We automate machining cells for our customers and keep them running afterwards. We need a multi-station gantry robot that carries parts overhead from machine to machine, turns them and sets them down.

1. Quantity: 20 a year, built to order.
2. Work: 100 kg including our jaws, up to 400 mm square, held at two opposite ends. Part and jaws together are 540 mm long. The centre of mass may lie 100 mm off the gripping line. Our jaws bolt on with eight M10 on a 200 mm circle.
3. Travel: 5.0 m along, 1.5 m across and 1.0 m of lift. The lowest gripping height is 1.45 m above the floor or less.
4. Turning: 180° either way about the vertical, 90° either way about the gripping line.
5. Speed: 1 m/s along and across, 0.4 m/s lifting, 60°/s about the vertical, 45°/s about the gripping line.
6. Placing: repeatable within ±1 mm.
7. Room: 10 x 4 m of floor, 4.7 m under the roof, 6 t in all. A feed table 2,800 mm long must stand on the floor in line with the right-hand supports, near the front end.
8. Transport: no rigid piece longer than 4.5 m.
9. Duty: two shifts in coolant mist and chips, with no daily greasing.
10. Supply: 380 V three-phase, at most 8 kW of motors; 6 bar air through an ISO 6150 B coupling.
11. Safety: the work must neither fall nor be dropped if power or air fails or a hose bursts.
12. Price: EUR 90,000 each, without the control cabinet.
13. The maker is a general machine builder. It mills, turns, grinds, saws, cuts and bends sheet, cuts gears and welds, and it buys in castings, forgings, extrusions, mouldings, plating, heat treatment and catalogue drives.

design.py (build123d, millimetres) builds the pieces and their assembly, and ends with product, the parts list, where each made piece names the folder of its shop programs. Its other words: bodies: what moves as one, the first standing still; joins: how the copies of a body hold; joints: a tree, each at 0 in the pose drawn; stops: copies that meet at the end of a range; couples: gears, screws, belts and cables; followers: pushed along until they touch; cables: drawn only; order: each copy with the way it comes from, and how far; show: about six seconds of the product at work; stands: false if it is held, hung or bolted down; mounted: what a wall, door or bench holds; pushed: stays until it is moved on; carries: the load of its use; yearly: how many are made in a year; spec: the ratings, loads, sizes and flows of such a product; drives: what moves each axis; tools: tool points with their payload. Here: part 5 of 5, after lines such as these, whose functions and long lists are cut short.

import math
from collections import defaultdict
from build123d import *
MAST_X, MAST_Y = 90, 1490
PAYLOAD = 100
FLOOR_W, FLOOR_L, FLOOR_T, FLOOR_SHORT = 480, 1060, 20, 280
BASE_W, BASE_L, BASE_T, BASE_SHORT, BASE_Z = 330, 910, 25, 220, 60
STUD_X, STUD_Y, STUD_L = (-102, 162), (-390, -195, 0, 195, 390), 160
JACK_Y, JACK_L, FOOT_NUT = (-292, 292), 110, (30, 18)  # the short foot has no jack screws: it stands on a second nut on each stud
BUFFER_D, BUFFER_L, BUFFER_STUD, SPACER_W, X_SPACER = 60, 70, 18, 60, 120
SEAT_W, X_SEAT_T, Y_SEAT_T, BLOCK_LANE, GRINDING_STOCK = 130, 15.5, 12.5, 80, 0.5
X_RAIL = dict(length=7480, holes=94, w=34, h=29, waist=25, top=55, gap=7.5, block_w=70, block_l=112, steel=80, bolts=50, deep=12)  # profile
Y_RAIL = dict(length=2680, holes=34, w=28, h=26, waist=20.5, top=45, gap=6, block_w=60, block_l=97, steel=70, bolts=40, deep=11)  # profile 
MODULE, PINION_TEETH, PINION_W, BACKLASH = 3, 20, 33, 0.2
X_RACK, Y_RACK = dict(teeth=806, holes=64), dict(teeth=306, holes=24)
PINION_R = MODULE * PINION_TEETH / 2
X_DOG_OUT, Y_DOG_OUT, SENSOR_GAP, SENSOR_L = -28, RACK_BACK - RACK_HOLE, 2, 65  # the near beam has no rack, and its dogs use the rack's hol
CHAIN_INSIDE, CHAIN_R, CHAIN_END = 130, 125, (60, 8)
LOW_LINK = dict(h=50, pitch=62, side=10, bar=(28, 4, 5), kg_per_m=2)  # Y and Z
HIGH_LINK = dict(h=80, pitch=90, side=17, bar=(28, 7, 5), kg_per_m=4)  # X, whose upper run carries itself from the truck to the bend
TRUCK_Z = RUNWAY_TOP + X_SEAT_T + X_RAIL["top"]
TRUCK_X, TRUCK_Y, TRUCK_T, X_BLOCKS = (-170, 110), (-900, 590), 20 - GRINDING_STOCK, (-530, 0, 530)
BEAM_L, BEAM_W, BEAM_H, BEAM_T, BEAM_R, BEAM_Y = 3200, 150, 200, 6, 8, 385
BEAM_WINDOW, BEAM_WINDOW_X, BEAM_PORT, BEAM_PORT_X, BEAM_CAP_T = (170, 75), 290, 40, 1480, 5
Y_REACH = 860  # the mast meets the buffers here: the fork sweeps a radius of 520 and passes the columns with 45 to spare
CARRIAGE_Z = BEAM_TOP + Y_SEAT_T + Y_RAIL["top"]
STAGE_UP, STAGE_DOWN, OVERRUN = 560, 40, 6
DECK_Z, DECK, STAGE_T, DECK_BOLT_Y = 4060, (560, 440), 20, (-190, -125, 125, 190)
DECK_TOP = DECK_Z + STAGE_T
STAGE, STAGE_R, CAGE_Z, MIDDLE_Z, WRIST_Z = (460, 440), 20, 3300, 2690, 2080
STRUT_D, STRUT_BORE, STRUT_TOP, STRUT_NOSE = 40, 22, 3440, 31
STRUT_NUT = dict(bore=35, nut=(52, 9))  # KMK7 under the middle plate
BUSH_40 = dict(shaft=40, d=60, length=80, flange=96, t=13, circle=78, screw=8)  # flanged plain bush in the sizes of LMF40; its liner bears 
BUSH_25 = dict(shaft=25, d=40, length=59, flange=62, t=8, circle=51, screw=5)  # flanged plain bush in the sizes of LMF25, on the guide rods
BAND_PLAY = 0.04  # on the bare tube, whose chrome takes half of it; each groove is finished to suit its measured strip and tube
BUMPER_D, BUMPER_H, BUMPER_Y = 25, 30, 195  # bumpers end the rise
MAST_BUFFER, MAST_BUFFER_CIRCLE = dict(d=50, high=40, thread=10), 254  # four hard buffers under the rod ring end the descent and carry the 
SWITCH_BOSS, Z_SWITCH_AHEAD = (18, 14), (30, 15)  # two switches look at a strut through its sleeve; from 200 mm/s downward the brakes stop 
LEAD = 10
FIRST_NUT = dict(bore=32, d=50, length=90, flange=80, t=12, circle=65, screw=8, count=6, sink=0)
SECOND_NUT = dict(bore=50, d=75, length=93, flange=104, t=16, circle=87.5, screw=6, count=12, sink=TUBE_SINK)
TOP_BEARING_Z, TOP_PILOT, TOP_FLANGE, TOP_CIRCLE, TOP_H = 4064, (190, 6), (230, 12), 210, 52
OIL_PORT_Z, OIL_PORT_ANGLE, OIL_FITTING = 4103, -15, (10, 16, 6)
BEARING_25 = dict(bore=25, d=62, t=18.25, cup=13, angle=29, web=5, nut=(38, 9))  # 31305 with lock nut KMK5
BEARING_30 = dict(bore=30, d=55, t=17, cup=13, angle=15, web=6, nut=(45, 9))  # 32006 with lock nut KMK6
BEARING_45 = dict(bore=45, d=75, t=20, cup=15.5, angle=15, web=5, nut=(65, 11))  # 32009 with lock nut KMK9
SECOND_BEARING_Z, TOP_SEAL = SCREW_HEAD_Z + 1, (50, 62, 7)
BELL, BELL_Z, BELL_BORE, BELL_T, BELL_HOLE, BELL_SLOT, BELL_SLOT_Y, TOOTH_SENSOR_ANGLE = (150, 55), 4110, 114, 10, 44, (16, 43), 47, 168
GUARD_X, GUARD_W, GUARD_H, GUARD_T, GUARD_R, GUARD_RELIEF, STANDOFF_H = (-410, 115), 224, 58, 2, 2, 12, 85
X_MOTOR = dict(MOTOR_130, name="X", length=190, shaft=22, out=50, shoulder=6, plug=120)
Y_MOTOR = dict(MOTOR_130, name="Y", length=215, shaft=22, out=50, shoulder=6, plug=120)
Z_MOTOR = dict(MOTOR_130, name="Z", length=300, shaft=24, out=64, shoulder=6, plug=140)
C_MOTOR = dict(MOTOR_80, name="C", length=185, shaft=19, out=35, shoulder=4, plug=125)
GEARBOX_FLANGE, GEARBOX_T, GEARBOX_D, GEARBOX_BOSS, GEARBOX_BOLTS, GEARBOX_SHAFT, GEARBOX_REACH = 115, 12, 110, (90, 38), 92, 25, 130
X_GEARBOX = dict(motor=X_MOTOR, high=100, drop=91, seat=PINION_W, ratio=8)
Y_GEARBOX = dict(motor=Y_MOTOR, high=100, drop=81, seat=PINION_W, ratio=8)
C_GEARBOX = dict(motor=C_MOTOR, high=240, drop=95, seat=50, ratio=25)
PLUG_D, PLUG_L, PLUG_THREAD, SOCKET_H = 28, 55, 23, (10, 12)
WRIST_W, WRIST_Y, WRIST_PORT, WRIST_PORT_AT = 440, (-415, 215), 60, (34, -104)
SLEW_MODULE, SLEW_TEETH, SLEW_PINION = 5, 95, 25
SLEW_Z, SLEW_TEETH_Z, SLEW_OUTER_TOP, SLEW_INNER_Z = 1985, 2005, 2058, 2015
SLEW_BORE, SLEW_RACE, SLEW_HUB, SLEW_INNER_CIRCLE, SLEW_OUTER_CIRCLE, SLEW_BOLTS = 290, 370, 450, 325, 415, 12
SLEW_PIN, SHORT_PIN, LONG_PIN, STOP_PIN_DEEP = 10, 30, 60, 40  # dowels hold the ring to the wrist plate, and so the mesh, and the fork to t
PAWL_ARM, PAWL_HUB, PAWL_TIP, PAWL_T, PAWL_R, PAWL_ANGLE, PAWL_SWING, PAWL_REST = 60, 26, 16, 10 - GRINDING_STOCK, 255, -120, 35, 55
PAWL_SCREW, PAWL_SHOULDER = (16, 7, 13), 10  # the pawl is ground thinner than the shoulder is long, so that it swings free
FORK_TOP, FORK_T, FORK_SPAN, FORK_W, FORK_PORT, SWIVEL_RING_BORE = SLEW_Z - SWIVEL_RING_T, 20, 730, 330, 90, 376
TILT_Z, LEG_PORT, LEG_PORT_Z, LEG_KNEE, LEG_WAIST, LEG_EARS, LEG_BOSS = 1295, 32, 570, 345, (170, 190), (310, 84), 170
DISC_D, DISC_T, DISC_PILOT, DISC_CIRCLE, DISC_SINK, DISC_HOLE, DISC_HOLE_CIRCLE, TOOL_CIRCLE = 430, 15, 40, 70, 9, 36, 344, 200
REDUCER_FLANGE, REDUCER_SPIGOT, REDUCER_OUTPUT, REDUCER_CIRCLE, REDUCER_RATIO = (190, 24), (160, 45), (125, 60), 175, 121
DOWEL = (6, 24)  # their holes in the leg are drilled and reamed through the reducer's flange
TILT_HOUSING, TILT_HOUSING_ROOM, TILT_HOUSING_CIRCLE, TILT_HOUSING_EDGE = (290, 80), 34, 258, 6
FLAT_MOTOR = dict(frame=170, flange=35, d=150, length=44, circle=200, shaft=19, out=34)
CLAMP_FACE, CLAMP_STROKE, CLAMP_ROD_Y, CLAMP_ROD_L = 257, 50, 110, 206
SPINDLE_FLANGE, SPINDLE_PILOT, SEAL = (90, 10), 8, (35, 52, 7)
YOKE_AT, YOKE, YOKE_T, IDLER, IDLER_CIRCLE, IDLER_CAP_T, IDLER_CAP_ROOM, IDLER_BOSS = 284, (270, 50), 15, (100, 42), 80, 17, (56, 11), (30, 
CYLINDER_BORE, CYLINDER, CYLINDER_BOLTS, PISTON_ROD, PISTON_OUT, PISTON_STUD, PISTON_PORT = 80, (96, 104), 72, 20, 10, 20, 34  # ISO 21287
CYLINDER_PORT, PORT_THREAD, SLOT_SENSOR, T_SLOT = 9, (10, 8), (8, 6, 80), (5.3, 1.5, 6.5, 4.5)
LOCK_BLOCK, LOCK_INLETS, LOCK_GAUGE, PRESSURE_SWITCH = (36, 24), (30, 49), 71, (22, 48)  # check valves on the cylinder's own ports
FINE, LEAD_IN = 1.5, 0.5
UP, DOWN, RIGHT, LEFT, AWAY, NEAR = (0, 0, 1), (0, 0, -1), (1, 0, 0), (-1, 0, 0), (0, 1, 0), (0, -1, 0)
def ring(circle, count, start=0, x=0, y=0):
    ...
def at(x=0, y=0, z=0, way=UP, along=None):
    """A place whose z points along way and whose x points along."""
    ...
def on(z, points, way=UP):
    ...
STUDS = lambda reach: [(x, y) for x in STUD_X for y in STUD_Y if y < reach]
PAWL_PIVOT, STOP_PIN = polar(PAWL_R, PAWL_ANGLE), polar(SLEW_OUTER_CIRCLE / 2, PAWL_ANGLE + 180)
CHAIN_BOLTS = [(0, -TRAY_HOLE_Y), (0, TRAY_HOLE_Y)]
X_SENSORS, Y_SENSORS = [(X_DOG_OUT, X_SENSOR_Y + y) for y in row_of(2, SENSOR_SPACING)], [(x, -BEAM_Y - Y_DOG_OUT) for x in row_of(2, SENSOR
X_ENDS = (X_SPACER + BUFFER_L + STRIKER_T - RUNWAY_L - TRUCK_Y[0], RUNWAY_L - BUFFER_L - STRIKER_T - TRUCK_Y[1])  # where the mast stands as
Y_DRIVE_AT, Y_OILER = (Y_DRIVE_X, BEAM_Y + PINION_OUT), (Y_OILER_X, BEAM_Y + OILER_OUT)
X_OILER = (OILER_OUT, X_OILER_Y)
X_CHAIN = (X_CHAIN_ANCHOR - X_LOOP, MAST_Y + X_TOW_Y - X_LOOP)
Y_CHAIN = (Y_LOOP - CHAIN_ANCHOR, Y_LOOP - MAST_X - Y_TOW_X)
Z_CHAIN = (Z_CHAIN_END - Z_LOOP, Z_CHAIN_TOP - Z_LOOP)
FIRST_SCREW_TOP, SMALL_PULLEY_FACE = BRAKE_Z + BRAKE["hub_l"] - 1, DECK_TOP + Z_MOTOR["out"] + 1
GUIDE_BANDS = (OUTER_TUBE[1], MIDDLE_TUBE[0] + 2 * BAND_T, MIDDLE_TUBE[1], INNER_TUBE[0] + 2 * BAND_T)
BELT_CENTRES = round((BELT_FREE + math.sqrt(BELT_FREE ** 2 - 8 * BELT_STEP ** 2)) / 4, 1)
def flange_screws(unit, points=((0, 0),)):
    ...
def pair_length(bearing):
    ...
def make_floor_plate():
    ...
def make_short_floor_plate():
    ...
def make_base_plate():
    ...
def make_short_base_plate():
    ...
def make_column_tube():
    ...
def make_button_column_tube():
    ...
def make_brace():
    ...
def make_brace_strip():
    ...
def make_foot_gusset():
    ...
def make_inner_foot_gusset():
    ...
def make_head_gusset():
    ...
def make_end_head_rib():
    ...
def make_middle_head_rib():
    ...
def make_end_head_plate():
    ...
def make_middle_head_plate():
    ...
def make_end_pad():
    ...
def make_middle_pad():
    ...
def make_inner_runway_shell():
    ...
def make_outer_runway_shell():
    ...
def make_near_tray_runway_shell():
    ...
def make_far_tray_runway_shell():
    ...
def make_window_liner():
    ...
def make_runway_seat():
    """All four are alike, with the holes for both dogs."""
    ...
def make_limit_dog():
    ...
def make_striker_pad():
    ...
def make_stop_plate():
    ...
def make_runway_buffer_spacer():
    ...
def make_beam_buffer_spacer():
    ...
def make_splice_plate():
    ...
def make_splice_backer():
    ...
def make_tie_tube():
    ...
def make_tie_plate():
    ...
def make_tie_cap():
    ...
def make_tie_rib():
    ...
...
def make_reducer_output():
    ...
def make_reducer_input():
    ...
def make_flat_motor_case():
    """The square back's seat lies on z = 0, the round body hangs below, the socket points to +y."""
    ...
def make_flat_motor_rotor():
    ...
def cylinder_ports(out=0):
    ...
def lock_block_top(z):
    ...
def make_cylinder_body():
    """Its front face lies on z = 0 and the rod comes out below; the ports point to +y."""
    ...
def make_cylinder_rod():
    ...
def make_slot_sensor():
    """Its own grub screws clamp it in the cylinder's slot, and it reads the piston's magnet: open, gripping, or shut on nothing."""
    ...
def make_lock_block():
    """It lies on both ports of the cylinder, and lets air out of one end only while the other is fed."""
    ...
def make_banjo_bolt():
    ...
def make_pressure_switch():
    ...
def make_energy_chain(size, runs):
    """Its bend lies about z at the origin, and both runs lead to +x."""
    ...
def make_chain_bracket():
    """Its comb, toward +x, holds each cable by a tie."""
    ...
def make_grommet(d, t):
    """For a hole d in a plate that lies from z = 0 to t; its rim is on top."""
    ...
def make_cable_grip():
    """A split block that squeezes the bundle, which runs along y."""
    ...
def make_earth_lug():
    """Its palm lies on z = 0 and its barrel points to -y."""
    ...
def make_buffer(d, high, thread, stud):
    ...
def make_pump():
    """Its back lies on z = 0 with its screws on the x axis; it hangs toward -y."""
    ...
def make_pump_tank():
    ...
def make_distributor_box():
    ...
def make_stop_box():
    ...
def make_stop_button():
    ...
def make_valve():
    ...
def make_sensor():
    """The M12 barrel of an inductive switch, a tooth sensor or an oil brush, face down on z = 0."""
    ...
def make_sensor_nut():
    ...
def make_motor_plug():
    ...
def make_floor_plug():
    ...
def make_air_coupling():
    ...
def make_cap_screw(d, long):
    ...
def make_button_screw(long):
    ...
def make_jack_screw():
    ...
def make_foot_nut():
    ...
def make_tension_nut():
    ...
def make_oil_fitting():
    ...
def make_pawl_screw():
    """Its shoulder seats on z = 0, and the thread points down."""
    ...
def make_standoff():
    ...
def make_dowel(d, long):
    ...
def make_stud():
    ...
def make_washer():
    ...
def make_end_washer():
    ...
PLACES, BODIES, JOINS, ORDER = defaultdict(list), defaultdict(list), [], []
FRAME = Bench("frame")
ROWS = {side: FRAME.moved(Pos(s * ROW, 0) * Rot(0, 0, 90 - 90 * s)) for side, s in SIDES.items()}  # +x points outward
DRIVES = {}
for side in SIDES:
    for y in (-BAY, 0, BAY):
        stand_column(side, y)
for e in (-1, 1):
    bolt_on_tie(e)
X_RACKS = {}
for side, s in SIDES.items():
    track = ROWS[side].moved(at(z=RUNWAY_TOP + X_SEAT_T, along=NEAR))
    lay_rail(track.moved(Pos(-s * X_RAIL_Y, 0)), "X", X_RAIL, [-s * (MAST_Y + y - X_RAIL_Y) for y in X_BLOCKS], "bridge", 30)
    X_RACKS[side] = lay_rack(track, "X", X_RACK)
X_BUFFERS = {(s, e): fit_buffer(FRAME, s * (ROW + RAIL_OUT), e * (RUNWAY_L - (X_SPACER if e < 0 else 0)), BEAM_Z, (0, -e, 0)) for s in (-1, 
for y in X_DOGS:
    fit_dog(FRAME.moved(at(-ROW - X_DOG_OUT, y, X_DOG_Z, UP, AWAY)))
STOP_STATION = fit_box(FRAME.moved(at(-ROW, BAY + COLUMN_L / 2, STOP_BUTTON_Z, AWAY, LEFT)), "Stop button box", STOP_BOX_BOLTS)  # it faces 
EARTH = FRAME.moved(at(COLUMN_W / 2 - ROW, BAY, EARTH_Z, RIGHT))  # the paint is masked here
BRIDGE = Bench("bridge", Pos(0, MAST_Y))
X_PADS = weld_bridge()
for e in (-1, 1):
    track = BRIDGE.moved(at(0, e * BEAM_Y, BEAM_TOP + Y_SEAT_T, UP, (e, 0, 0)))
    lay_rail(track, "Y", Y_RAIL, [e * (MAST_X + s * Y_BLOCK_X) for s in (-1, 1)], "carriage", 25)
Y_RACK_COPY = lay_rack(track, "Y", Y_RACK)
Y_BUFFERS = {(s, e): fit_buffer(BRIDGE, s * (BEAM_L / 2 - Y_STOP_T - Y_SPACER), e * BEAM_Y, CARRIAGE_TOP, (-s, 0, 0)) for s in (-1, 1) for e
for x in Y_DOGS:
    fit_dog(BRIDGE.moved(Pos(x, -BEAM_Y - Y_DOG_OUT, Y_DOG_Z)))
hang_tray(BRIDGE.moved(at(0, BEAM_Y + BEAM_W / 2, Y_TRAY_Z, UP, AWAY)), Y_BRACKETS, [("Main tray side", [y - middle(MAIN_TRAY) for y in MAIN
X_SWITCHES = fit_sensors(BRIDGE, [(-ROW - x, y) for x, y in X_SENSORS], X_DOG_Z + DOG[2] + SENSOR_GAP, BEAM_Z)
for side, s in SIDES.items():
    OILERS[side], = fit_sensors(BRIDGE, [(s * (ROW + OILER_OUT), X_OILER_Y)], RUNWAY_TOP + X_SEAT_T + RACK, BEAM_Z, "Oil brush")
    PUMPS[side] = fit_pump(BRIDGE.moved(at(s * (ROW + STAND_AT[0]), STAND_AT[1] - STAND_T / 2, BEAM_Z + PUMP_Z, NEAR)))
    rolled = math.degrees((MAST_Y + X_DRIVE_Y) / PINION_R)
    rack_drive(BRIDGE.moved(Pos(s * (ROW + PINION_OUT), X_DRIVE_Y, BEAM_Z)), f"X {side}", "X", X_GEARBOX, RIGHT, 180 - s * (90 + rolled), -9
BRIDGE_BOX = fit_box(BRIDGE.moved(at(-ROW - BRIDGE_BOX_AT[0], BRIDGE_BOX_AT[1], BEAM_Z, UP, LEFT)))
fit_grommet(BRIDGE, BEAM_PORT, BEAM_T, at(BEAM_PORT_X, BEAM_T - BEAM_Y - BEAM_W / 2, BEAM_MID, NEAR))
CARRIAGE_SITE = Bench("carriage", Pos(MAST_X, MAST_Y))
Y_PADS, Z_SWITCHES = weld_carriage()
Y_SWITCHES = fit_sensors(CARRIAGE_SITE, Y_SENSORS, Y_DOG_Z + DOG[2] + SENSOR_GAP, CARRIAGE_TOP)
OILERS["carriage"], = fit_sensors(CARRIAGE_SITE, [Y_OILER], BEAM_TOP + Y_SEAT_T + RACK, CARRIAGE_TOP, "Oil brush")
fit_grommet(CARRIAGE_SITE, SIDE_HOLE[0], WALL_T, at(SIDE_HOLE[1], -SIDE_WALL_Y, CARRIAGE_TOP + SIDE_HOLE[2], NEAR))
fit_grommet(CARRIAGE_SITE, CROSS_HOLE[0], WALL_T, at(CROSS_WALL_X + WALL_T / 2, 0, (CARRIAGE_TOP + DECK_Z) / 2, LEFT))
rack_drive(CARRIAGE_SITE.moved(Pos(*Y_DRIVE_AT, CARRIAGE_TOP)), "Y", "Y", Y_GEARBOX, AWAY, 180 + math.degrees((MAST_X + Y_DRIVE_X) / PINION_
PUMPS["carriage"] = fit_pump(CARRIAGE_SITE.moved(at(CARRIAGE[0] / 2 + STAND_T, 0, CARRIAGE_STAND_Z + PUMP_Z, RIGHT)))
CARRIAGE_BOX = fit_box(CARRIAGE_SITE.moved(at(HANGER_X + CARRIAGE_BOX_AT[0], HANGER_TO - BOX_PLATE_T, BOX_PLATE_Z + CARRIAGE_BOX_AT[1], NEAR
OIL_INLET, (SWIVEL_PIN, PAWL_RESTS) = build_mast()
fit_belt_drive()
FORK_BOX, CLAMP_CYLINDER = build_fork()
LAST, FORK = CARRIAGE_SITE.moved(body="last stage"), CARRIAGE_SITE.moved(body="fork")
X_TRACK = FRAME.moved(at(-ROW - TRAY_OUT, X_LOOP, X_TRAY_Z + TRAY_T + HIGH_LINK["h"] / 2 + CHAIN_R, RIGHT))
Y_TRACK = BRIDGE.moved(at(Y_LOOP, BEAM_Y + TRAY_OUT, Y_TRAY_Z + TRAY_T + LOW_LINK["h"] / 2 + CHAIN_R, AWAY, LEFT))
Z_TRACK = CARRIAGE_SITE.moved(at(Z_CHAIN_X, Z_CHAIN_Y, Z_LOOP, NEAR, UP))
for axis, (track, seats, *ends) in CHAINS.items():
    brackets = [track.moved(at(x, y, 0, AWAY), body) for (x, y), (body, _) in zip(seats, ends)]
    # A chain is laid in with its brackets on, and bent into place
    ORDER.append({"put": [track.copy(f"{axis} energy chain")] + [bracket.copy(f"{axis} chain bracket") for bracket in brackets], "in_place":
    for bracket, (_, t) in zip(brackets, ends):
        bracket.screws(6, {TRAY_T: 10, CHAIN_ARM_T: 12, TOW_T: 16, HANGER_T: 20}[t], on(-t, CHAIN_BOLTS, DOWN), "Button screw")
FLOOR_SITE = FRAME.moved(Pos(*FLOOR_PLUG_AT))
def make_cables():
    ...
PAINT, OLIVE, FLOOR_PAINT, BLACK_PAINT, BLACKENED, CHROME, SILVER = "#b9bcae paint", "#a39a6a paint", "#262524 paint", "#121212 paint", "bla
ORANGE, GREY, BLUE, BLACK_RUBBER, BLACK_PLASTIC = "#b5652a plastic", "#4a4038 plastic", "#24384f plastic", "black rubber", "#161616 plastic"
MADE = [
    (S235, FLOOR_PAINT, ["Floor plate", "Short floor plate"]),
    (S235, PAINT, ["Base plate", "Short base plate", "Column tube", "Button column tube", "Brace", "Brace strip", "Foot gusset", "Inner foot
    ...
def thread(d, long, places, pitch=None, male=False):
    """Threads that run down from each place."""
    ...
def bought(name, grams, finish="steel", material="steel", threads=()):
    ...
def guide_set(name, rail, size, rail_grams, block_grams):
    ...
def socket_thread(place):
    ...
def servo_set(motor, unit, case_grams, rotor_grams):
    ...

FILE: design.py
def gearbox_set(name, box, case_grams):
    motor, face = box["motor"], input_axis(box) * Pos(0, 0, GEARBOX_REACH)
    unit = f"right-angle planetary gearbox 115, {box['ratio']}:1, for a {motor['frame']} mm motor"
    return {f"{name} gearbox": bought(unit, case_grams, SILVER, "aluminium", thread(motor["screw"], 20, [face * Pos(x, y) for x, y in flange_screws(motor)])),
            f"{name} gearbox output": bought(unit, 2000, threads=thread(8, 20, [at(z=1 - box["drop"], way=DOWN)])), f"{name} gearbox input": bought(unit, 800)}


def lock_nut(size, name):
    d, (outside, high) = size["bore"], size["nut"]
    return {f"Lock nut {name}": bought(f"shaft nut {name} with a locking insert", round(0.0056 * high * (outside ** 2 - d ** 2)), threads=thread(d, high, [at(z=high)], FINE))}


def bearing_set(bearing, number, nut, grams):
    unit = f"taper roller bearing {number}"
    return {f"Bearing {bearing['bore']} cup": bought(unit, round(0.35 * grams)), f"Bearing {bearing['bore']} cone": bought(unit, round(0.65 * grams)), **lock_nut(bearing, nut)}


def lock_thread(bearing):
    return thread(bearing["bore"], bearing["nut"][1] + 1, [at(z=pair_length(bearing) + bearing["nut"][1] + 1)], FINE, True)


def chain_set(axis, size, runs, *rating):
    long, (_, bar_t, inset) = sum(runs) + math.pi * CHAIN_R + CHAIN_END[0], size["bar"]
    unit = ", ".join([f"energy chain {CHAIN_INSIDE} x {size['h'] - 2 * (inset + bar_t)}, R{CHAIN_R}, {long / 1000:.1f} m", *rating, "with end brackets"])
    return {f"{axis} energy chain": bought(unit, round(size["kg_per_m"] * long), BLACK_PLASTIC, "PA6-GF30"), f"{axis} chain bracket": bought(unit, 520, BLACKENED, threads=thread(6, CHAIN_END[1], on(CHAIN_END[1], CHAIN_BOLTS)))}


TELESCOPIC_SCREW, SLEWING_RING = "telescopic ball screw 32 x 10 in 50 x 10, ends machined to order", "geared slewing ring, module 5, 95 teeth, sealed, drilled to order"
SCREW_BRAKE, LOCK_VALVE = "spring-applied brake 32 N m, 24 V 30 W", "double pilot-operated check valve with throttles, for mounting on the cylinder"
TILT_REDUCER, TILT_MOTOR = "cycloidal reducer 121:1, 412 N m, with output bearing", "flat servo motor 400 V 0.75 kW 4 N m with brake, absolute encoder and thermal protector"
AIR_CYLINDER, STOP_STATION_UNIT, LUBRICATOR = "compact air cylinder ISO 21287, 80 x 50, 6 bar, short rod thread, magnetic piston", "emergency stop station, two channels, 24 V", "lubricator 24 V 20 W with 0.5 l tank and metered outlets"
BOUGHT = {
    **guide_set("X", X_RAIL, 35, 48000, 1500), **guide_set("Y", Y_RAIL, 30, 12000, 900),
    "X rack": bought("hardened rack, module 3, 29 x 29, 7.6 m in butted lengths, drilled to order", 43000, BLACKENED), "Y rack": bought("hardened rack, module 3, 29 x 29, 2.9 m, drilled to order", 16400, BLACKENED),
    "Rack pinion": bought("hardened spur pinion, module 3, 20 teeth", 570), "Swivel pinion": bought("hardened spur pinion, module 5, 25 teeth", 4500),
    **servo_set(X_MOTOR, "servo motor 400 V 1 kW 3.2 N m with brake, absolute encoder and thermal protector", 5500, 2200),
    **servo_set(Y_MOTOR, "servo motor 400 V 1.5 kW 4.8 N m, 19 kg cm2, with brake, absolute encoder and thermal protector", 6500, 3000),
    **servo_set(Z_MOTOR, "servo motor 400 V 3 kW 14.3 N m with 20 N m brake, absolute encoder and thermal protector", 12500, 5000),
    **servo_set(C_MOTOR, "servo motor 400 V 0.75 kW 2.4 N m with brake, absolute encoder and thermal protector", 2800, 1000),
    **gearbox_set("X", X_GEARBOX, 9500), **gearbox_set("Y", Y_GEARBOX, 9500), **gearbox_set("C", C_GEARBOX, 13000),
    "Tilt reducer": bought(TILT_REDUCER, 4200), "Tilt reducer input": bought(TILT_REDUCER, 500),
    "Tilt reducer output": bought(TILT_REDUCER, 4600, threads=thread(8, 16, on(-REDUCER_OUTPUT[1], ring(DISC_CIRCLE, 6), DOWN))),
    "Tilt motor": bought(TILT_MOTOR, 5000, BLACK_PAINT, "aluminium", socket_thread(at(0, FLAT_MOTOR["frame"] / 2, FLAT_MOTOR["flange"] / 2, AWAY))), "Tilt motor rotor": bought(TILT_MOTOR, 1800),
    "Slewing inner ring": bought(SLEWING_RING, 21500, threads=thread(12, 28, on(WRIST_Z - SLEW_Z, ring(SLEW_INNER_CIRCLE, SLEW_BOLTS)))),
    "Slewing outer ring": bought(SLEWING_RING, 35000, threads=thread(12, 28, on(0, ring(SLEW_OUTER_CIRCLE, SLEW_BOLTS), DOWN))),
    "First ball screw": bought(TELESCOPIC_SCREW, 4700, threads=lock_thread(BEARING_25) + thread(8, 20, [at(z=FIRST_SCREW_TOP - TOP_BEARING_Z)])), "First ball nut": bought(TELESCOPIC_SCREW, 950),
    "Drive head": bought(TELESCOPIC_SCREW, 180, "bronze", "phosphor bronze"), "Second ball screw": bought(TELESCOPIC_SCREW, 5900, threads=lock_thread(BEARING_45)), "Second ball nut": bought(TELESCOPIC_SCREW, 2100),
    **bearing_set(BEARING_25, 31305, "KMK5", 260), **bearing_set(BEARING_30, 32006, "KMK6", 170), **bearing_set(BEARING_45, 32009, "KMK9", 340), **lock_nut(STRUT_NUT, "KMK7"),
    "Screw brake": bought(SCREW_BRAKE, 4300, BLACKENED), "Screw brake rotor": bought(SCREW_BRAKE, 450),
    "Large pulley": bought("timing pulley HTD 8M, 40 teeth, for a 30 mm belt, hub turned to order", 2100), "Small pulley": bought("timing pulley HTD 8M, 24 teeth, for a 30 mm belt", 900),
    "Toothed belt": bought("timing belt HTD 960-8M-30", 170, BLACK_RUBBER, "rubber"),
    **{f"Guide band {d:g}": {**bought(f"guide strip 25 x 1.5 off the roll, bronze-filled PTFE, for {d:g} outside", round(0.36 * d), "#5a4632 plastic", "PTFE"), "flexible": True} for d in GUIDE_BANDS},
    "Top seal": bought("shaft seal 50 x 62 x 7 NBR", 10, BLACK_RUBBER, "rubber NBR"),
    "Oil fitting": bought("push-in fitting M6 for a 4 mm line", 9, "brass", "brass", thread(6, OIL_FITTING[2], [at()], male=True)),
    "Plain bush 40": bought("flanged linear plain bearing 40 with wipers, steel-backed PTFE liner", 580, BLACK_PAINT, "aluminium"),
    "Plain bush 25": bought("flanged linear plain bearing 25 with wipers, steel-backed PTFE liner", 170, BLACK_PAINT, "aluminium"),
    "Wrapped bush": bought("wrapped PTFE-lined bush 20 x 23 x 25", 19, "bronze"), "Shaft seal": bought("shaft seal 35 x 52 x 7 NBR", 10, BLACK_RUBBER, "rubber NBR"),
    "Air cylinder": bought(AIR_CYLINDER, 1300, BLACK_PAINT, "aluminium", thread(PORT_THREAD[0], PORT_THREAD[1] + 2, cylinder_ports(), 1)), "Air cylinder rod": bought(AIR_CYLINDER, 500, threads=thread(16, PISTON_STUD, [at(z=-PISTON_OUT)], FINE, True)),
    "Piston sensor": bought("position sensor for a T-slot, 24 V, 50 mm range, with its clamp", 20, BLACK_PLASTIC, "PA6"), "Valve": bought("5/2 solenoid valve 24 V 2 W, bistable", 350, BLACK_PLASTIC, "aluminium"),
    "Lock block": bought(LOCK_VALVE, 230, BLACK_PAINT, "aluminium", thread(PORT_THREAD[0], PORT_THREAD[1] + 2, [lock_block_top(LOCK_GAUGE)], 1)),
    "Banjo bolt": bought(LOCK_VALVE, 25, BLACKENED, threads=thread(*PORT_THREAD, [at(z=-LOCK_BLOCK[1])], 1, True)),
    "Pressure switch": bought("pressure switch 24 V, 1 to 10 bar, M10 x 1", 70, BLACK_PLASTIC, "brass", thread(*PORT_THREAD, [at()], 1, True)),
    "Buffer": bought("polyurethane buffer 60 x 70, M10", 190, "#a51c24 plastic", "rubber", thread(10, BUFFER_STUD, [at()], male=True)),
    "Bumper": bought("rubber buffer 25 x 30, M6", 25, BLACK_RUBBER, "rubber", thread(6, BUFFER_STUD, [at()], male=True)),
    "Mast buffer": bought("solid polyurethane buffer 50 x 40, 95 Shore A, M10", 110, BLACK_RUBBER, "rubber", thread(MAST_BUFFER["thread"], BUFFER_STUD, [at()], male=True)),
    **chain_set("X", HIGH_LINK, X_CHAIN, "self-supporting over 3.4 m at a fill of 2 kg/m"), **chain_set("Y", LOW_LINK, Y_CHAIN), **chain_set("Z", LOW_LINK, Z_CHAIN),
    "Lubricator": bought(LUBRICATOR, 1300, BLACK_PLASTIC, "aluminium"), "Lubricator tank": bought(LUBRICATOR, 600, "#c9a227 plastic", "PC"),
    "Distributor box": bought("fieldbus I/O box 24 V, six M12 sockets, IP67", 450, "#d2d2cc plastic", "PA6"),
    "Stop button box": bought(STOP_STATION_UNIT, 180, "#d8b40a plastic", "PC"), "Stop button": bought(STOP_STATION_UNIT, 40, "#b3161c plastic", "PC"),
    "Limit switch": bought("inductive switch M12, 24 V, 4 mm", 35, material="brass", threads=thread(12, SENSOR_L, [at(z=SENSOR_L)], 1, True)),
    "Tooth sensor": bought("gear tooth speed sensor M12, 24 V, two channels", 40, material="brass", threads=thread(12, SENSOR_L, [at(z=SENSOR_L)], 1, True)),
    "Oil brush": bought("oil brush with an M12 x 1 stem", 40, "brass", "brass", thread(12, SENSOR_L, [at(z=SENSOR_L)], 1, True)),
    "Cable grip": bought("strain relief cord grip for 12, 8 and 8 mm", 20, BLACK_PLASTIC, "PA6"),
    "Earth lug": bought("crimp ring terminal M6, 10 mm2", 7, material="copper"),
    **{f"Grommet {d}": bought(f"rubber grommet for a {d} mm hole", round(0.3 * d), BLACK_RUBBER, "rubber") for d in (LEG_PORT, BEAM_PORT, WRIST_PORT, FORK_PORT)},
    "Washer": {"bought": "ISO7089 M10", "finish": BLACKENED}, "Switch nut": {"bought": "ISO4035 M12x1"}, "Dowel": {"bought": f"ISO2338 {DOWEL[0]}x{DOWEL[1]}"},
    "Short dowel": {"bought": f"ISO2338 {SLEW_PIN}x{SHORT_PIN}"}, "Long dowel": {"bought": f"ISO2338 {SLEW_PIN}x{LONG_PIN}"}, "Tension nut": {"bought": "ISO4032 M8", "finish": BLACKENED},
    "Stop pin": bought(f"hardened dowel pin {SLEW_PIN} m6 x {LONG_PIN}, steel, ISO 8734", 37, "ground steel", "hardened steel, 60 HRC"),
    "Pawl screw": bought("shoulder screw ISO 7379, 10 x 10, M8", 22, BLACKENED, threads=thread(8, PAWL_SCREW[2], [at()], male=True)),
    "Motor plug": bought("keyed hybrid servo plug M23, 630 V 30 A", 120, material="zinc", threads=thread(PLUG_THREAD, SOCKET_H[1], [at(z=SOCKET_H[1])], 1)),
    "Cabinet plug": bought("keyed modular power inlet plug, 400 V 40 A, with signal modules", 1200, "#55585a paint", "aluminium"),
    "Air coupling": bought("air quick coupling ISO 6150 B, push-in for an 8 mm hose", 40, "brass", "brass"),
    "End washer": bought("shaft end washer 32 x 9 x 4", 23, BLACKENED),
    "Standoff": bought("hexagon standoff M6 x 85, male and female", 55, threads=thread(6, 14, [at(z=STANDOFF_H)]) + thread(6, 10, [at()], male=True)),

    "Stud": {"bought": f"ROD M20x{STUD_L}", "finish": BLACKENED}, "Foot nut": {"bought": "ISO4032 M20", "finish": BLACKENED}, "Jack screw": {"bought": f"ISO4017 M20x{JACK_L}", "finish": BLACKENED},
    # Cap screws are class 12.9; all on the bridge, carriage, mast and fork, and the piston rod, go in with medium threadlocker
    **{name: {"bought": f"{'ISO4762' if name.startswith('Cap') else 'ISO7380'} {name.split()[-1]}", "finish": BLACKENED} for name in PLACES if " screw M" in name},
}
PIECES = {name: {"folder": name.lower().replace(" ", "_"), "material": material, "finish": finish} for material, finish, names in MADE for name in names}
PIECES["Strut"]["threads"] = thread(STRUT_NUT["bore"], STRUT_NOSE - STAGE_T, [at(z=-STAGE_T)], FINE, True)
PIECES["Idler spindle"]["threads"] = thread(BEARING_30["bore"], BEARING_30["nut"][1] + 1, [at(z=spindle_stations()[2])], FINE, True)
PIECES["Idler cap"]["threads"] = thread(16, IDLER_BOSS[1] - IDLER_CAP_ROOM[1], [at(z=IDLER_BOSS[1])], FINE)
PIECES["Brake bell"]["threads"] = thread(12, (BELL[0] - BELL_BORE) / 2, [tooth_sensor_port()], 1)
PIECES["Floor plate"]["threads"], PIECES["Short floor plate"]["threads"] = (thread(20, FLOOR_T, on(FLOOR_T, STUDS(reach))) for reach in (BASE_L / 2, BASE_SHORT))
PIECES["Switch boss"]["threads"] = thread(12, SWITCH_BOSS[1], [at(z=SWITCH_BOSS[1])], 1)
for name, points in ("Left truck plate", [(-x, y) for x, y in X_SENSORS + [X_OILER]]), ("Right truck plate", [X_OILER]), ("Carriage base", Y_SENSORS + [Y_OILER]):
    PIECES[name]["threads"] = thread(12, TRUCK_T + GRINDING_STOCK, on(TRUCK_T, points), 1)
PIECES["Beam shell"]["inside"] = PIECES["Tray beam shell"]["inside"] = OLIVE


# ---------------------------------------------------------------- Motion
def joint(name, kind, on_body, moves, site, way, span=None, **more):
    return {"name": name, "type": kind, "on": on_body, "moves": moves, "at": site.point(), "axis": site.way(way), **({"range": list(span)} if span else {}), **more}


def couple(follows, drive, ratio, between, **more):
    return {"follows": follows, "drive": drive, "ratio": round(ratio, 6), "between": between, **more}


X_RANGE = tuple(end - MAST_Y for end in X_ENDS)
Y_RANGE, STAGE_RANGE = (-Y_REACH - MAST_X, Y_REACH - MAST_X), (-STAGE_DOWN, STAGE_UP)
MAST_AXIS, TILT_AXIS = CARRIAGE_SITE.moved(Pos(0, 0, MIDDLE_Z)), CARRIAGE_SITE.moved(Pos(0, 0, TILT_Z))
JOINTS = [
    joint("X", "slide", "frame", "bridge", BRIDGE.moved(Pos(0, 0, TRUCK_Z)), AWAY, X_RANGE),
    joint("Y", "slide", "bridge", "carriage", CARRIAGE_SITE.moved(Pos(0, 0, CARRIAGE_Z)), RIGHT, Y_RANGE),
    joint("Z", "slide", "carriage", "middle stage", MAST_AXIS, UP, STAGE_RANGE),
    joint("Z second stage", "slide", "middle stage", "last stage", MAST_AXIS, UP, STAGE_RANGE),
    joint("C", "hinge", "last stage", "fork", CARRIAGE_SITE.moved(Pos(0, 0, SLEW_INNER_Z)), UP, (-180, 180)),
    joint("A", "hinge", "fork", "driven disc", TILT_AXIS.moved(Pos(-FORK_SPAN / 2, 0)), RIGHT, (-90, 90)),
    joint("clamp", "slide", "fork", "clamp", TILT_AXIS.moved(Pos(FORK_SPAN / 2, 0)), LEFT, (0, CLAMP_STROKE)),
    joint("idler", "hinge", "clamp", "idler disc", TILT_AXIS.moved(Pos(YOKE_AT + YOKE_T + IDLER[1] / 2, 0)), RIGHT),
    joint("first screw", "hinge", "carriage", "first screw", CARRIAGE_SITE.moved(Pos(0, 0, DECK_TOP)), UP),
    joint("second screw", "hinge", "middle stage", "second screw", CARRIAGE_SITE.moved(Pos(0, 0, SECOND_BEARING_Z)), UP),
    joint("Z rotor", "hinge", "carriage", "Z rotor", CARRIAGE_SITE.moved(Pos(-BELT_CENTRES, 0, DECK_TOP)), UP),
    joint("stop pawl", "hinge", "last stage", "stop pawl", CARRIAGE_SITE.moved(Pos(*PAWL_PIVOT, WRIST_Z - PAWL_SHOULDER + PAWL_T / 2)), UP, (-PAWL_SWING, PAWL_SWING)),
    joint("A rotor", "hinge", "fork", "A rotor", TILT_AXIS.moved(Pos(-FORK_SPAN / 2 - FORK_T - TILT_HOUSING[1], 0)), RIGHT),
]
ROLL = math.degrees(1 / PINION_R)  # degrees of a rack pinion to the millimetre
COUPLES = [
    couple("X left pinion", "X", ROLL, [DRIVES["X left"]["pinion"], X_RACKS["left"]]),
    couple("X right pinion", "X", -ROLL, [DRIVES["X right"]["pinion"], X_RACKS["right"]]),
    couple("Y pinion", "Y", ROLL, [DRIVES["Y"]["pinion"], Y_RACK_COPY]),
    couple("C pinion", "C", -SLEW_TEETH / SLEW_PINION, [DRIVES["C"]["pinion"], "Slewing outer ring-1"]),
    couple("first screw", "Z", -360 / LEAD, ["First ball screw-1", "First ball nut-1"], unit=True),
    couple("second screw", "first screw", 1, ["Second ball screw-1", "Drive head-1"], unit=True),
    couple("Z second stage", "second screw", -LEAD / 360, ["Second ball nut-1", "Second ball screw-1"], unit=True),
    {"follows": "Z rotor", "drive": "first screw", "between": ["Small pulley-1", "Large pulley-1"], "belt": "Toothed belt-1"},
    couple("A rotor", "A", -REDUCER_RATIO, [DRIVES["A"]["input"], DRIVES["A"]["output"]], unit=True),
]
for axis in "X left", "X right", "Y", "C":
    site, box = DRIVES[axis]["site"], DRIVES[axis]["box"]
    JOINTS += [joint(f"{axis} pinion", "hinge", site.body, f"{axis} pinion", site, UP), joint(f"{axis} rotor", "hinge", site.body, f"{axis} rotor", site.moved(input_axis(box) * Pos(0, 0, GEARBOX_REACH)), UP)]
    COUPLES.append(couple(f"{axis} rotor", f"{axis} pinion", box["ratio"], [DRIVES[axis]["input"], DRIVES[axis]["output"]], unit=True))


def copies(name, piece):
    return [place * piece for place in PLACES[name]]


if __name__ == "__main__":
    assembly = Compound(children=[
        *copies("Floor plate", make_floor_plate()),  # Floor plate
        *copies("Base plate", make_base_plate()),  # Base plate
        *copies("Column tube", make_column_tube()),  # Column tube
        *copies("Brace", make_brace()),  # Brace
        *copies("Brace strip", make_brace_strip()),  # Brace strip
        *copies("Foot gusset", make_foot_gusset()),  # Foot gusset
        *copies("Inner foot gusset", make_inner_foot_gusset()),  # Inner foot gusset
        *copies("End head plate", make_end_head_plate()),  # End head plate
        *copies("Head gusset", make_head_gusset()),  # Head gusset
        *copies("End head rib", make_end_head_rib()),  # End head rib
        *copies("Middle head plate", make_middle_head_plate()),  # Middle head plate
        *copies("Middle head rib", make_middle_head_rib()),  # Middle head rib
        *copies("Button column tube", make_button_column_tube()),  # Button column tube
        *copies("Short floor plate", make_short_floor_plate()),  # Short floor plate
        *copies("Short base plate", make_short_base_plate()),  # Short base plate
        *copies("Far tray runway shell", make_far_tray_runway_shell()),  # Far tray runway shell
        *copies("Splice backer", make_splice_backer()),  # Splice backer
        *copies("Bracket backer", make_bracket_backer()),  # Bracket backer
        *copies("Inner runway shell", make_inner_runway_shell()),  # Inner runway shell
        *copies("Window liner", make_window_liner()),  # Window liner
        *copies("Runway seat", make_runway_seat()),  # Runway seat
        *copies("End pad", make_end_pad()),  # End pad
        *copies("Middle pad", make_middle_pad()),  # Middle pad
        *copies("Stop plate", make_stop_plate()),  # Stop plate
        *copies("Limit dog", make_limit_dog()),  # Limit dog
        *copies("Near tray runway shell", make_near_tray_runway_shell()),  # Near tray runway shell
        *copies("Runway buffer spacer", make_runway_buffer_spacer()),  # Runway buffer spacer
        *copies("Outer runway shell", make_outer_runway_shell()),  # Outer runway shell
        *copies("Splice plate", make_splice_plate()),  # Splice plate
        *copies("Tie tube", make_tie_tube()),  # Tie tube
        *copies("Tie plate", make_tie_plate()),  # Tie plate
        *copies("Tie cap", make_tie_cap()),  # Tie cap
        *copies("Tie rib", make_tie_rib()),  # Tie rib
        *copies("Bracket foot", make_bracket_foot()),  # Bracket foot
        *copies("Bracket arm", make_bracket_arm()),  # Bracket arm
        *copies("Bracket rib", make_bracket_rib()),  # Bracket rib
        *copies("Near tray side", make_near_tray_side()),  # Near tray side
        *copies("Main tray side", make_main_tray_side()),  # Main tray side
        *copies("Low tray side", make_low_tray_side()),  # Low tray side
        *copies("Beam shell", make_beam_shell()),  # Beam shell
        *copies("Left truck plate", make_left_truck_plate()),  # Left truck plate
        *copies("Right truck plate", make_right_truck_plate()),  # Right truck plate
        *copies("Striker pad", make_striker_pad()),  # Striker pad
        *copies("Beam cap", make_beam_cap()),  # Beam cap
        *copies("Beam seat", make_beam_seat()),  # Beam seat
        *copies("Beam gusset", make_beam_gusset()),  # Beam gusset
        *copies("Beam stop", make_beam_stop()),  # Beam stop
        *copies("Beam buffer spacer", make_beam_buffer_spacer()),  # Beam buffer spacer
        *copies("Tray beam shell", make_tray_beam_shell()),  # Tray beam shell
        *copies("Truck tow plate", make_truck_tow_plate()),  # Truck tow plate
        *copies("Pump stand", make_pump_stand()),  # Pump stand
        *copies("Drive plate", make_drive_plate()),  # Drive plate
        *copies("Carriage base", make_carriage_base()),  # Carriage base
        *copies("Carriage cross wall", make_carriage_cross_wall()),  # Carriage cross wall
        *copies("Carriage side wall", make_carriage_side_wall()),  # Carriage side wall
        *copies("Carriage tow plate", make_carriage_tow_plate()),  # Carriage tow plate
        *copies("Chain hanger", make_chain_hanger()),  # Chain hanger
        *copies("Box plate", make_box_plate()),  # Box plate
        *copies("Deck", make_deck()),  # Deck
        *copies("Strut sleeve", make_strut_sleeve()),  # Strut sleeve
        *copies("Switch sleeve", make_switch_sleeve()),  # Switch sleeve
        *copies("Switch boss", make_switch_boss()),  # Switch boss
        *copies("Top bearing housing", make_top_bearing_housing()),  # Top bearing housing
        *copies("Outer tube", make_outer_tube()),  # Outer tube
        *copies("Inner tube", make_inner_tube()),  # Inner tube
        *copies("Inner piston", make_inner_piston()),  # Inner piston
        *copies("Screw head", make_screw_head()),  # Screw head
        *copies("Nut carrier", make_nut_carrier()),  # Nut carrier
        *copies("Middle tube", make_middle_tube()),  # Middle tube
        *copies("Outer guide", make_outer_guide()),  # Outer guide
        *copies("Tie rod", make_tie_rod()),  # Tie rod
        *copies("Cage ring", make_cage_ring()),  # Cage ring
        *copies("Cage spacer", make_cage_spacer()),  # Cage spacer
        *copies("Cage plate", make_cage_plate()),  # Cage plate
        *copies("Middle plate", make_middle_plate()),  # Middle plate
        *copies("Strut", make_strut()),  # Strut
        *copies("Guide rod", make_guide_rod()),  # Guide rod
        *copies("Rod ring", make_rod_ring()),  # Rod ring
        *copies("Middle guide", make_middle_guide()),  # Middle guide
        *copies("Wrist plate", make_wrist_plate()),  # Wrist plate
        *copies("Stop pawl", make_stop_pawl()),  # Stop pawl
        *copies("Oil cup", make_oil_cup()),  # Oil cup
        *copies("Corner rod", make_corner_rod()),  # Corner rod
        *copies("Pinion guard", make_pinion_guard()),  # Pinion guard
        *copies("Chain arm", make_chain_arm()),  # Chain arm
        *copies("Motor plate", make_motor_plate()),  # Motor plate
        *copies("Tension lug", make_tension_lug()),  # Tension lug
        *copies("Brake bell", make_brake_bell()),  # Brake bell
        *copies("Belt guard", make_belt_guard()),  # Belt guard
        *copies("Fork top", make_fork_top()),  # Fork top
        *copies("Drive leg", make_drive_leg()),  # Drive leg
        *copies("Clamp leg", make_clamp_leg()),  # Clamp leg
        *copies("Fork rib", make_fork_rib()),  # Fork rib
        *copies("Tilt housing", make_tilt_housing()),  # Tilt housing
        *copies("Disc", make_disc()),  # Disc
        *copies("Clamp yoke", make_clamp_yoke()),  # Clamp yoke
        *copies("Clamp rod", make_clamp_rod()),  # Clamp rod
        *copies("Idler housing", make_idler_housing()),  # Idler housing
        *copies("Idler spindle", make_idler_spindle()),  # Idler spindle
        *copies("Idler cap", make_idler_cap()),  # Idler cap
        *copies("Swivel ring", make_swivel_ring()),  # Swivel ring
        *copies("Stud", make_stud()),  # Stud
        *copies("Jack screw", make_jack_screw()),  # Jack screw
        *copies("Foot nut", make_foot_nut()),  # Foot nut
        *copies("X guide block", make_guide_block(X_RAIL)),  # X guide block
        *copies("X rail", make_rail(X_RAIL)),  # X rail
        *copies("X rack", make_rack(X_RACK)),  # X rack
        *copies("Buffer", make_buffer(BUFFER_D, BUFFER_L, 10, BUFFER_STUD)),  # Buffer
        *copies("Stop button box", make_stop_box()),  # Stop button box
        *copies("Stop button", make_stop_button()),  # Stop button
        *copies("Earth lug", make_earth_lug()),  # Earth lug
        *copies("Y guide block", make_guide_block(Y_RAIL)),  # Y guide block
        *copies("Y rail", make_rail(Y_RAIL)),  # Y rail
        *copies("Y rack", make_rack(Y_RACK)),  # Y rack
        *copies("Limit switch", make_sensor()),  # Limit switch
        *copies("Switch nut", make_sensor_nut()),  # Switch nut
        *copies("Oil brush", make_sensor()),  # Oil brush
        *copies("Lubricator", make_pump()),  # Lubricator
        *copies("Lubricator tank", make_pump_tank()),  # Lubricator tank
        *copies("Washer", make_washer()),  # Washer
        *copies("X gearbox", make_gearbox_case(X_GEARBOX)),  # X gearbox
        *copies("X gearbox output", make_gearbox_output(X_GEARBOX)),  # X gearbox output
        *copies("X gearbox input", make_gearbox_input(X_GEARBOX)),  # X gearbox input
        *copies("Rack pinion", make_pinion(MODULE, PINION_TEETH, PINION_W)),  # Rack pinion
        *copies("End washer", make_end_washer()),  # End washer
        *copies("X motor", make_motor_case(X_MOTOR)),  # X motor
        *copies("X motor rotor", make_motor_rotor(X_MOTOR)),  # X motor rotor
        *copies("Motor plug", make_motor_plug()),  # Motor plug
        *copies("Distributor box", make_distributor_box()),  # Distributor box
        *copies("Grommet 40", make_grommet(BEAM_PORT, BEAM_T)),  # Grommet 40
        *copies("Grommet 60", make_grommet(WRIST_PORT, STAGE_T)),  # Grommet 60
        *copies("Grommet 90", make_grommet(FORK_PORT, FORK_T)),  # Grommet 90
        *copies("Y gearbox", make_gearbox_case(Y_GEARBOX)),  # Y gearbox
        *copies("Y gearbox output", make_gearbox_output(Y_GEARBOX)),  # Y gearbox output
        *copies("Y gearbox input", make_gearbox_input(Y_GEARBOX)),  # Y gearbox input
        *copies("Y motor", make_motor_case(Y_MOTOR)),  # Y motor
        *copies("Y motor rotor", make_motor_rotor(Y_MOTOR)),  # Y motor rotor
        *copies("C motor", make_motor_case(C_MOTOR)),  # C motor
        *copies("C motor rotor", make_motor_rotor(C_MOTOR)),  # C motor rotor
        *copies("Bearing 25 cup", make_bearing_cup(BEARING_25)),  # Bearing 25 cup
        *copies("Bearing 25 cone", make_bearing_cone(BEARING_25)),  # Bearing 25 cone
        *copies("Second ball nut", make_ball_nut(SECOND_NUT)),  # Second ball nut
        *copies("Second ball screw", make_second_screw()),  # Second ball screw
        *copies("Bearing 45 cup", make_bearing_cup(BEARING_45)),  # Bearing 45 cup
        *copies("Bearing 45 cone", make_bearing_cone(BEARING_45)),  # Bearing 45 cone
        *copies("Lock nut KMK9", make_lock_nut(BEARING_45)),  # Lock nut KMK9
        *copies("First ball nut", make_ball_nut(FIRST_NUT)),  # First ball nut
        *copies("First ball screw", make_first_screw()),  # First ball screw
        *copies("Drive head", make_drive_head()),  # Drive head
        *copies("Top seal", make_shaft_seal(*TOP_SEAL)),  # Top seal
        *copies("Oil fitting", make_oil_fitting()),  # Oil fitting
        *copies("Guide band 150", make_guide_band(GUIDE_BANDS[0] - BAND_PLAY)),  # Guide band 150
        *copies("Guide band 143", make_guide_band(GUIDE_BANDS[1] + BAND_PLAY)),  # Guide band 143
        *copies("Guide band 116", make_guide_band(GUIDE_BANDS[2] - BAND_PLAY)),  # Guide band 116
        *copies("Guide band 103", make_guide_band(GUIDE_BANDS[3] + BAND_PLAY)),  # Guide band 103
        *copies("Lock nut KMK5", make_lock_nut(BEARING_25)),  # Lock nut KMK5
        *copies("Plain bush 40", make_plain_bush(BUSH_40)),  # Plain bush 40
        *copies("Bumper", make_buffer(BUMPER_D, BUMPER_H, 6, BUFFER_STUD)),  # Bumper
        *copies("Mast buffer", make_buffer(**MAST_BUFFER, stud=BUFFER_STUD)),  # Mast buffer
        *copies("Lock nut KMK7", make_lock_nut(STRUT_NUT)),  # Lock nut KMK7
        *copies("Wrapped bush", make_wrapped_bush()),  # Wrapped bush
        *copies("Slewing inner ring", make_slewing_inner_ring()),  # Slewing inner ring
        *copies("Slewing outer ring", make_slewing_outer_ring()),  # Slewing outer ring
        *copies("Short dowel", make_dowel(SLEW_PIN, SHORT_PIN)),  # Short dowel
        *copies("Long dowel", make_dowel(SLEW_PIN, LONG_PIN)),  # Long dowel
        *copies("Stop pin", make_dowel(SLEW_PIN, LONG_PIN)),  # Stop pin
        *copies("Pawl screw", make_pawl_screw()),  # Pawl screw
        *copies("C gearbox", make_gearbox_case(C_GEARBOX)),  # C gearbox
        *copies("C gearbox output", make_gearbox_output(C_GEARBOX)),  # C gearbox output
        *copies("C gearbox input", make_gearbox_input(C_GEARBOX)),  # C gearbox input
        *copies("Swivel pinion", make_pinion(SLEW_MODULE, SLEW_PINION, C_GEARBOX["seat"])),  # Swivel pinion
        *copies("Standoff", make_standoff()),  # Standoff
        *copies("Cable grip", make_cable_grip()),  # Cable grip
        *copies("Z motor", make_motor_case(Z_MOTOR)),  # Z motor
        *copies("Z motor rotor", make_motor_rotor(Z_MOTOR)),  # Z motor rotor
        *copies("Large pulley", make_large_pulley()),  # Large pulley
        *copies("Small pulley", make_small_pulley()),  # Small pulley
        *copies("Toothed belt", make_belt()),  # Toothed belt
        *copies("Tension nut", make_tension_nut()),  # Tension nut
        *copies("Screw brake", make_brake_body()),  # Screw brake
        *copies("Screw brake rotor", make_brake_rotor()),  # Screw brake rotor
        *copies("Tooth sensor", make_sensor()),  # Tooth sensor
        *copies("Grommet 32", make_grommet(LEG_PORT, FORK_T)),  # Grommet 32
        *copies("Valve", make_valve()),  # Valve
        *copies("Dowel", make_dowel(*DOWEL)),  # Dowel
        *copies("Tilt reducer", make_reducer_case()),  # Tilt reducer
        *copies("Tilt reducer output", make_reducer_output()),  # Tilt reducer output
        *copies("Tilt reducer input", make_reducer_input()),  # Tilt reducer input

        *copies("Tilt motor", make_flat_motor_case()),  # Tilt motor
        *copies("Tilt motor rotor", make_flat_motor_rotor()),  # Tilt motor rotor
        *copies("Plain bush 25", make_plain_bush(BUSH_25)),  # Plain bush 25
        *copies("Shaft seal", make_shaft_seal(*SEAL)),  # Shaft seal
        *copies("Bearing 30 cup", make_bearing_cup(BEARING_30)),  # Bearing 30 cup
        *copies("Bearing 30 cone", make_bearing_cone(BEARING_30)),  # Bearing 30 cone
        *copies("Lock nut KMK6", make_lock_nut(BEARING_30)),  # Lock nut KMK6
        *copies("Air cylinder", make_cylinder_body()),  # Air cylinder
        *copies("Air cylinder rod", make_cylinder_rod()),  # Air cylinder rod
        *copies("Piston sensor", make_slot_sensor()),  # Piston sensor
        *copies("Lock block", make_lock_block()),  # Lock block
        *copies("Banjo bolt", make_banjo_bolt()),  # Banjo bolt
        *copies("Pressure switch", make_pressure_switch()),  # Pressure switch
        *copies("X energy chain", make_energy_chain(HIGH_LINK, X_CHAIN)),  # X energy chain
        *copies("X chain bracket", make_chain_bracket()),  # X chain bracket
        *copies("Y energy chain", make_energy_chain(LOW_LINK, Y_CHAIN)),  # Y energy chain
        *copies("Y chain bracket", make_chain_bracket()),  # Y chain bracket
        *copies("Z energy chain", make_energy_chain(LOW_LINK, Z_CHAIN)),  # Z energy chain
        *copies("Z chain bracket", make_chain_bracket()),  # Z chain bracket
        *copies("Cabinet plug", make_floor_plug()),  # Cabinet plug
        *copies("Air coupling", make_air_coupling()),  # Air coupling
        *copies("Cap screw M5x12", make_cap_screw(5, 12)),  # Cap screw M5x12
        *copies("Cap screw M5x16", make_cap_screw(5, 16)),  # Cap screw M5x16
        *copies("Cap screw M5x30", make_cap_screw(5, 30)),  # Cap screw M5x30
        *copies("Cap screw M5x45", make_cap_screw(5, 45)),  # Cap screw M5x45
        *copies("Cap screw M6x8", make_cap_screw(6, 8)),  # Cap screw M6x8
        *copies("Cap screw M6x12", make_cap_screw(6, 12)),  # Cap screw M6x12
        *copies("Cap screw M6x20", make_cap_screw(6, 20)),  # Cap screw M6x20
        *copies("Cap screw M6x30", make_cap_screw(6, 30)),  # Cap screw M6x30
        *copies("Cap screw M6x35", make_cap_screw(6, 35)),  # Cap screw M6x35
        *copies("Cap screw M6x45", make_cap_screw(6, 45)),  # Cap screw M6x45
        *copies("Cap screw M6x70", make_cap_screw(6, 70)),  # Cap screw M6x70
        *copies("Cap screw M6x110", make_cap_screw(6, 110)),  # Cap screw M6x110
        *copies("Cap screw M6x120", make_cap_screw(6, 120)),  # Cap screw M6x120
        *copies("Cap screw M8x10", make_cap_screw(8, 10)),  # Cap screw M8x10
        *copies("Cap screw M8x16", make_cap_screw(8, 16)),  # Cap screw M8x16
        *copies("Cap screw M8x20", make_cap_screw(8, 20)),  # Cap screw M8x20
        *copies("Cap screw M8x25", make_cap_screw(8, 25)),  # Cap screw M8x25
        *copies("Cap screw M8x30", make_cap_screw(8, 30)),  # Cap screw M8x30
        *copies("Cap screw M8x40", make_cap_screw(8, 40)),  # Cap screw M8x40
        *copies("Cap screw M8x45", make_cap_screw(8, 45)),  # Cap screw M8x45
        *copies("Cap screw M8x100", make_cap_screw(8, 100)),  # Cap screw M8x100
        *copies("Cap screw M8x120", make_cap_screw(8, 120)),  # Cap screw M8x120
        *copies("Cap screw M10x30", make_cap_screw(10, 30)),  # Cap screw M10x30
        *copies("Cap screw M10x35", make_cap_screw(10, 35)),  # Cap screw M10x35
        *copies("Cap screw M10x40", make_cap_screw(10, 40)),  # Cap screw M10x40
        *copies("Cap screw M12x35", make_cap_screw(12, 35)),  # Cap screw M12x35
        *copies("Cap screw M12x40", make_cap_screw(12, 40)),  # Cap screw M12x40
        *copies("Cap screw M12x65", make_cap_screw(12, 65)),  # Cap screw M12x65
        *copies("Cap screw M16x25", make_cap_screw(16, 25)),  # Cap screw M16x25
        *copies("Cap screw M16x40", make_cap_screw(16, 40)),  # Cap screw M16x40
        *copies("Cap screw M16x60", make_cap_screw(16, 60)),  # Cap screw M16x60
        *copies("Cap screw M16x80", make_cap_screw(16, 80)),  # Cap screw M16x80
        *copies("Button screw M6x10", make_button_screw(10)),  # Button screw M6x10
        *copies("Button screw M6x12", make_button_screw(12)),  # Button screw M6x12
        *copies("Button screw M6x16", make_button_screw(16)),  # Button screw M6x16
        *copies("Button screw M6x20", make_button_screw(20)),  # Button screw M6x20
    ])

product = {
    "name": "Multi-stage gantry robot",
    "yearly": 20,
    "pieces": {**PIECES, **BOUGHT},
    "bodies": dict(BODIES),
    "joins": JOINS,
    "joints": JOINTS,
    "couples": COUPLES,
    # X, Y and Z run from buffer to buffer; in use the controller keeps them inside their limit switches
    "stops": [
        {"joint": "X", "at": X_RANGE[0], "between": [X_PADS[1][0], X_BUFFERS[1, -1]]}, {"joint": "X", "at": X_RANGE[1], "between": [X_PADS[1][1], X_BUFFERS[1, 1]]},
        {"joint": "Y", "at": Y_RANGE[0], "between": [Y_PADS[1], Y_BUFFERS[-1, 1]]}, {"joint": "Y", "at": Y_RANGE[1], "between": [Y_PADS[3], Y_BUFFERS[1, 1]]},
        {"joint": "Z", "at": -STAGE_DOWN, "between": ["Rod ring-1", "Mast buffer-1"]}, {"joint": "Z", "at": STAGE_UP, "between": ["Middle plate-1", "Bumper-1"]},
        {"joint": "clamp", "at": 0, "between": ["Air cylinder rod-1", "Air cylinder-1"]}, {"joint": "clamp", "at": CLAMP_STROKE, "between": ["Air cylinder rod-1", "Air cylinder-1"]},
        *[{"joint": "stop pawl", "at": s * PAWL_SWING, "between": ["Stop pawl-1", rest]} for s, rest in zip((-1, 1), PAWL_RESTS)],
    ],
    "followers": [{"joint": "stop pawl", "between": ["Stop pawl-1", SWIVEL_PIN], "pushed": True}],
    # At the joint, after the gearing: X 2 x 3.2 N m, 8:1, 60 mm pinions; Y 4.8 N m likewise, with a load of 7 rotor inertias; Z 14.3 N m, 40:24, 10 mm lead, 85% efficient; C 2.4 N m, 95:1; A 4 N m, 121:1; clamp 80 mm at 6 bar
    # With the payload Z asks 10.5 kN over the stage's travel, or 17 N m at the screw. The brake on the screw holds 32 N m without the belt, and the motor's 33 through it
    "drives": [
        {"joint": "X", "by": DRIVES["X left"]["motor"], "rated": 750, "peak": 2250, "speed": 1000, "brake": True},
        {"joint": "X", "by": DRIVES["X right"]["motor"], "rated": 750, "peak": 2250, "speed": 1000, "brake": True},
        {"joint": "Y", "by": DRIVES["Y"]["motor"], "rated": 1150, "peak": 3400, "speed": 1000, "brake": True},
        {"joint": "Z", "by": DRIVES["Z"]["motor"], "rated": 12700, "peak": 30000, "speed": 200, "brake": True},
        {"joint": "C", "by": DRIVES["C"]["motor"], "rated": 190, "peak": 500, "speed": 60, "brake": True},
        {"joint": "A", "by": DRIVES["A"]["motor"], "rated": 350, "peak": 900, "speed": 45, "brake": True},
        {"joint": "clamp", "by": ["Air cylinder-1", "Air cylinder rod-1"], "rated": 2700, "peak": 3000, "speed": 100},
    ],
    # The user's jaws are screwed to the discs and count as payload; they must hold the work by shape, because rubber-faced flat ones hold 3.2 kN dry but perhaps only 1.1 kN in oil
    "tools": [{"on": "Disc-1", "at": TILT_AXIS.point(), "payload_kg": PAYLOAD}],
    "carries": [{"on": ["Disc-1", "Disc-2"], "newtons": 10 * PAYLOAD}],
    # Supply, from the cabinet through the plug on the floor:
    #   400 V three-phase (380 V mains) behind an isolator and a 25 A breaker: six servo drives, each with a 24 V brake output and an encoder input
    #     X left and X right, 1 kW, 9 A peak: one 12 mm hybrid cable each (4 x 1.5 mm2, brake pair, encoder pair) through the X chain
    #     Y, 1.5 kW, 14 A peak, and Z, 3 kW, 22 A peak (4 x 2.5 mm2): one each through the X and Y chains
    #     C and A, 0.75 kW, 7 A peak: one each through all three chains; A goes on through the slewing ring
    #   24 V, 10 A: six motor brakes (0.5 to 1 A each, fused at 2 A); the screw brake (1.3 A, fused at 2 A) from the safety relay, on an 8 mm cable of its own through the X and Y chains;
    #   and the bus cable from box to box (fused at 4 A), with one supply for sensors and one for outputs
    #     bridge box: two X switches, two lubricators
    #     carriage box: two Y and two Z switches, one lubricator, and the tooth sensor; if its count strays from the Z encoder's, the belt has failed and the screw brake drops
    #     fork box: the clamp valve, the piston sensor and the pressure switch; no axis lifts or travels with work unless the piston stands short of its end with 5 bar behind it
    #   Earth: 10 mm2 to a screw of its own on the far left column; bridge, carriage, wrist and fork by the earth core of the motor on each
    #   Stop button: two channels on its own cable to the safety relay, which cuts the drives' torque, drops all brakes and cuts the outputs' supply, so that the valve stays as it is
    #     The buttons and gate switches on the user's fence go in series with it
    #   Air, 6 bar, from the cabinet's filter and regulator to the coupling on the floor: one 8 mm hose through all three chains to the valve, two 6 mm hoses on to the lock block,
    #     which keeps the grip if air or power fails or a hose bursts
    #   Oil: a 4 mm line from a lubricator to each guide block and rack brush, and one to the top of the screw cylinder for its bearings, nuts, drive head and bands
    "cables": make_cables(),
    "order": ORDER,
    "show": [
        {"move": {"clamp": CLAMP_STROKE}, "seconds": 0.5},
        {"move": {"Z": 310, "X": -400}, "seconds": 1.6},
        {"move": {"X": -2000, "Y": 550, "C": 90, "A": 70, "idler": 70}, "seconds": 1.6},  # the idler has no drive: the work that it grips turns it
        {"move": {"Z": 0}, "seconds": 1.6},
        {"move": {"clamp": 0}, "seconds": 0.5},
        {"move": {"Z": 140, "X": -1400}, "seconds": 0.7},
    ],
    "stands": False,
    "mounted": [copy for copy in BODIES["frame"] if "loor plate" in copy],  # on the user's resin anchors, four M20 each
    "spec": {"grams": 4600000, "volts": 380, "watts": 8000,  # the mass is an estimate, without the cabinet; the power is the sum of the six motors
             "mates": [["Disc-1", f"PCD {TOOL_CIRCLE}"]],
             "flows": [{"of": "oil", "bar": 0, "in": OIL_INLET.point(z=-OIL_FITTING[1] - 10), "out": OIL_INLET.point(z=-OIL_FITTING[1] - (BELL[0] - BEARING_25["d"]) / 2 + 1), "bore": 4}]},
}
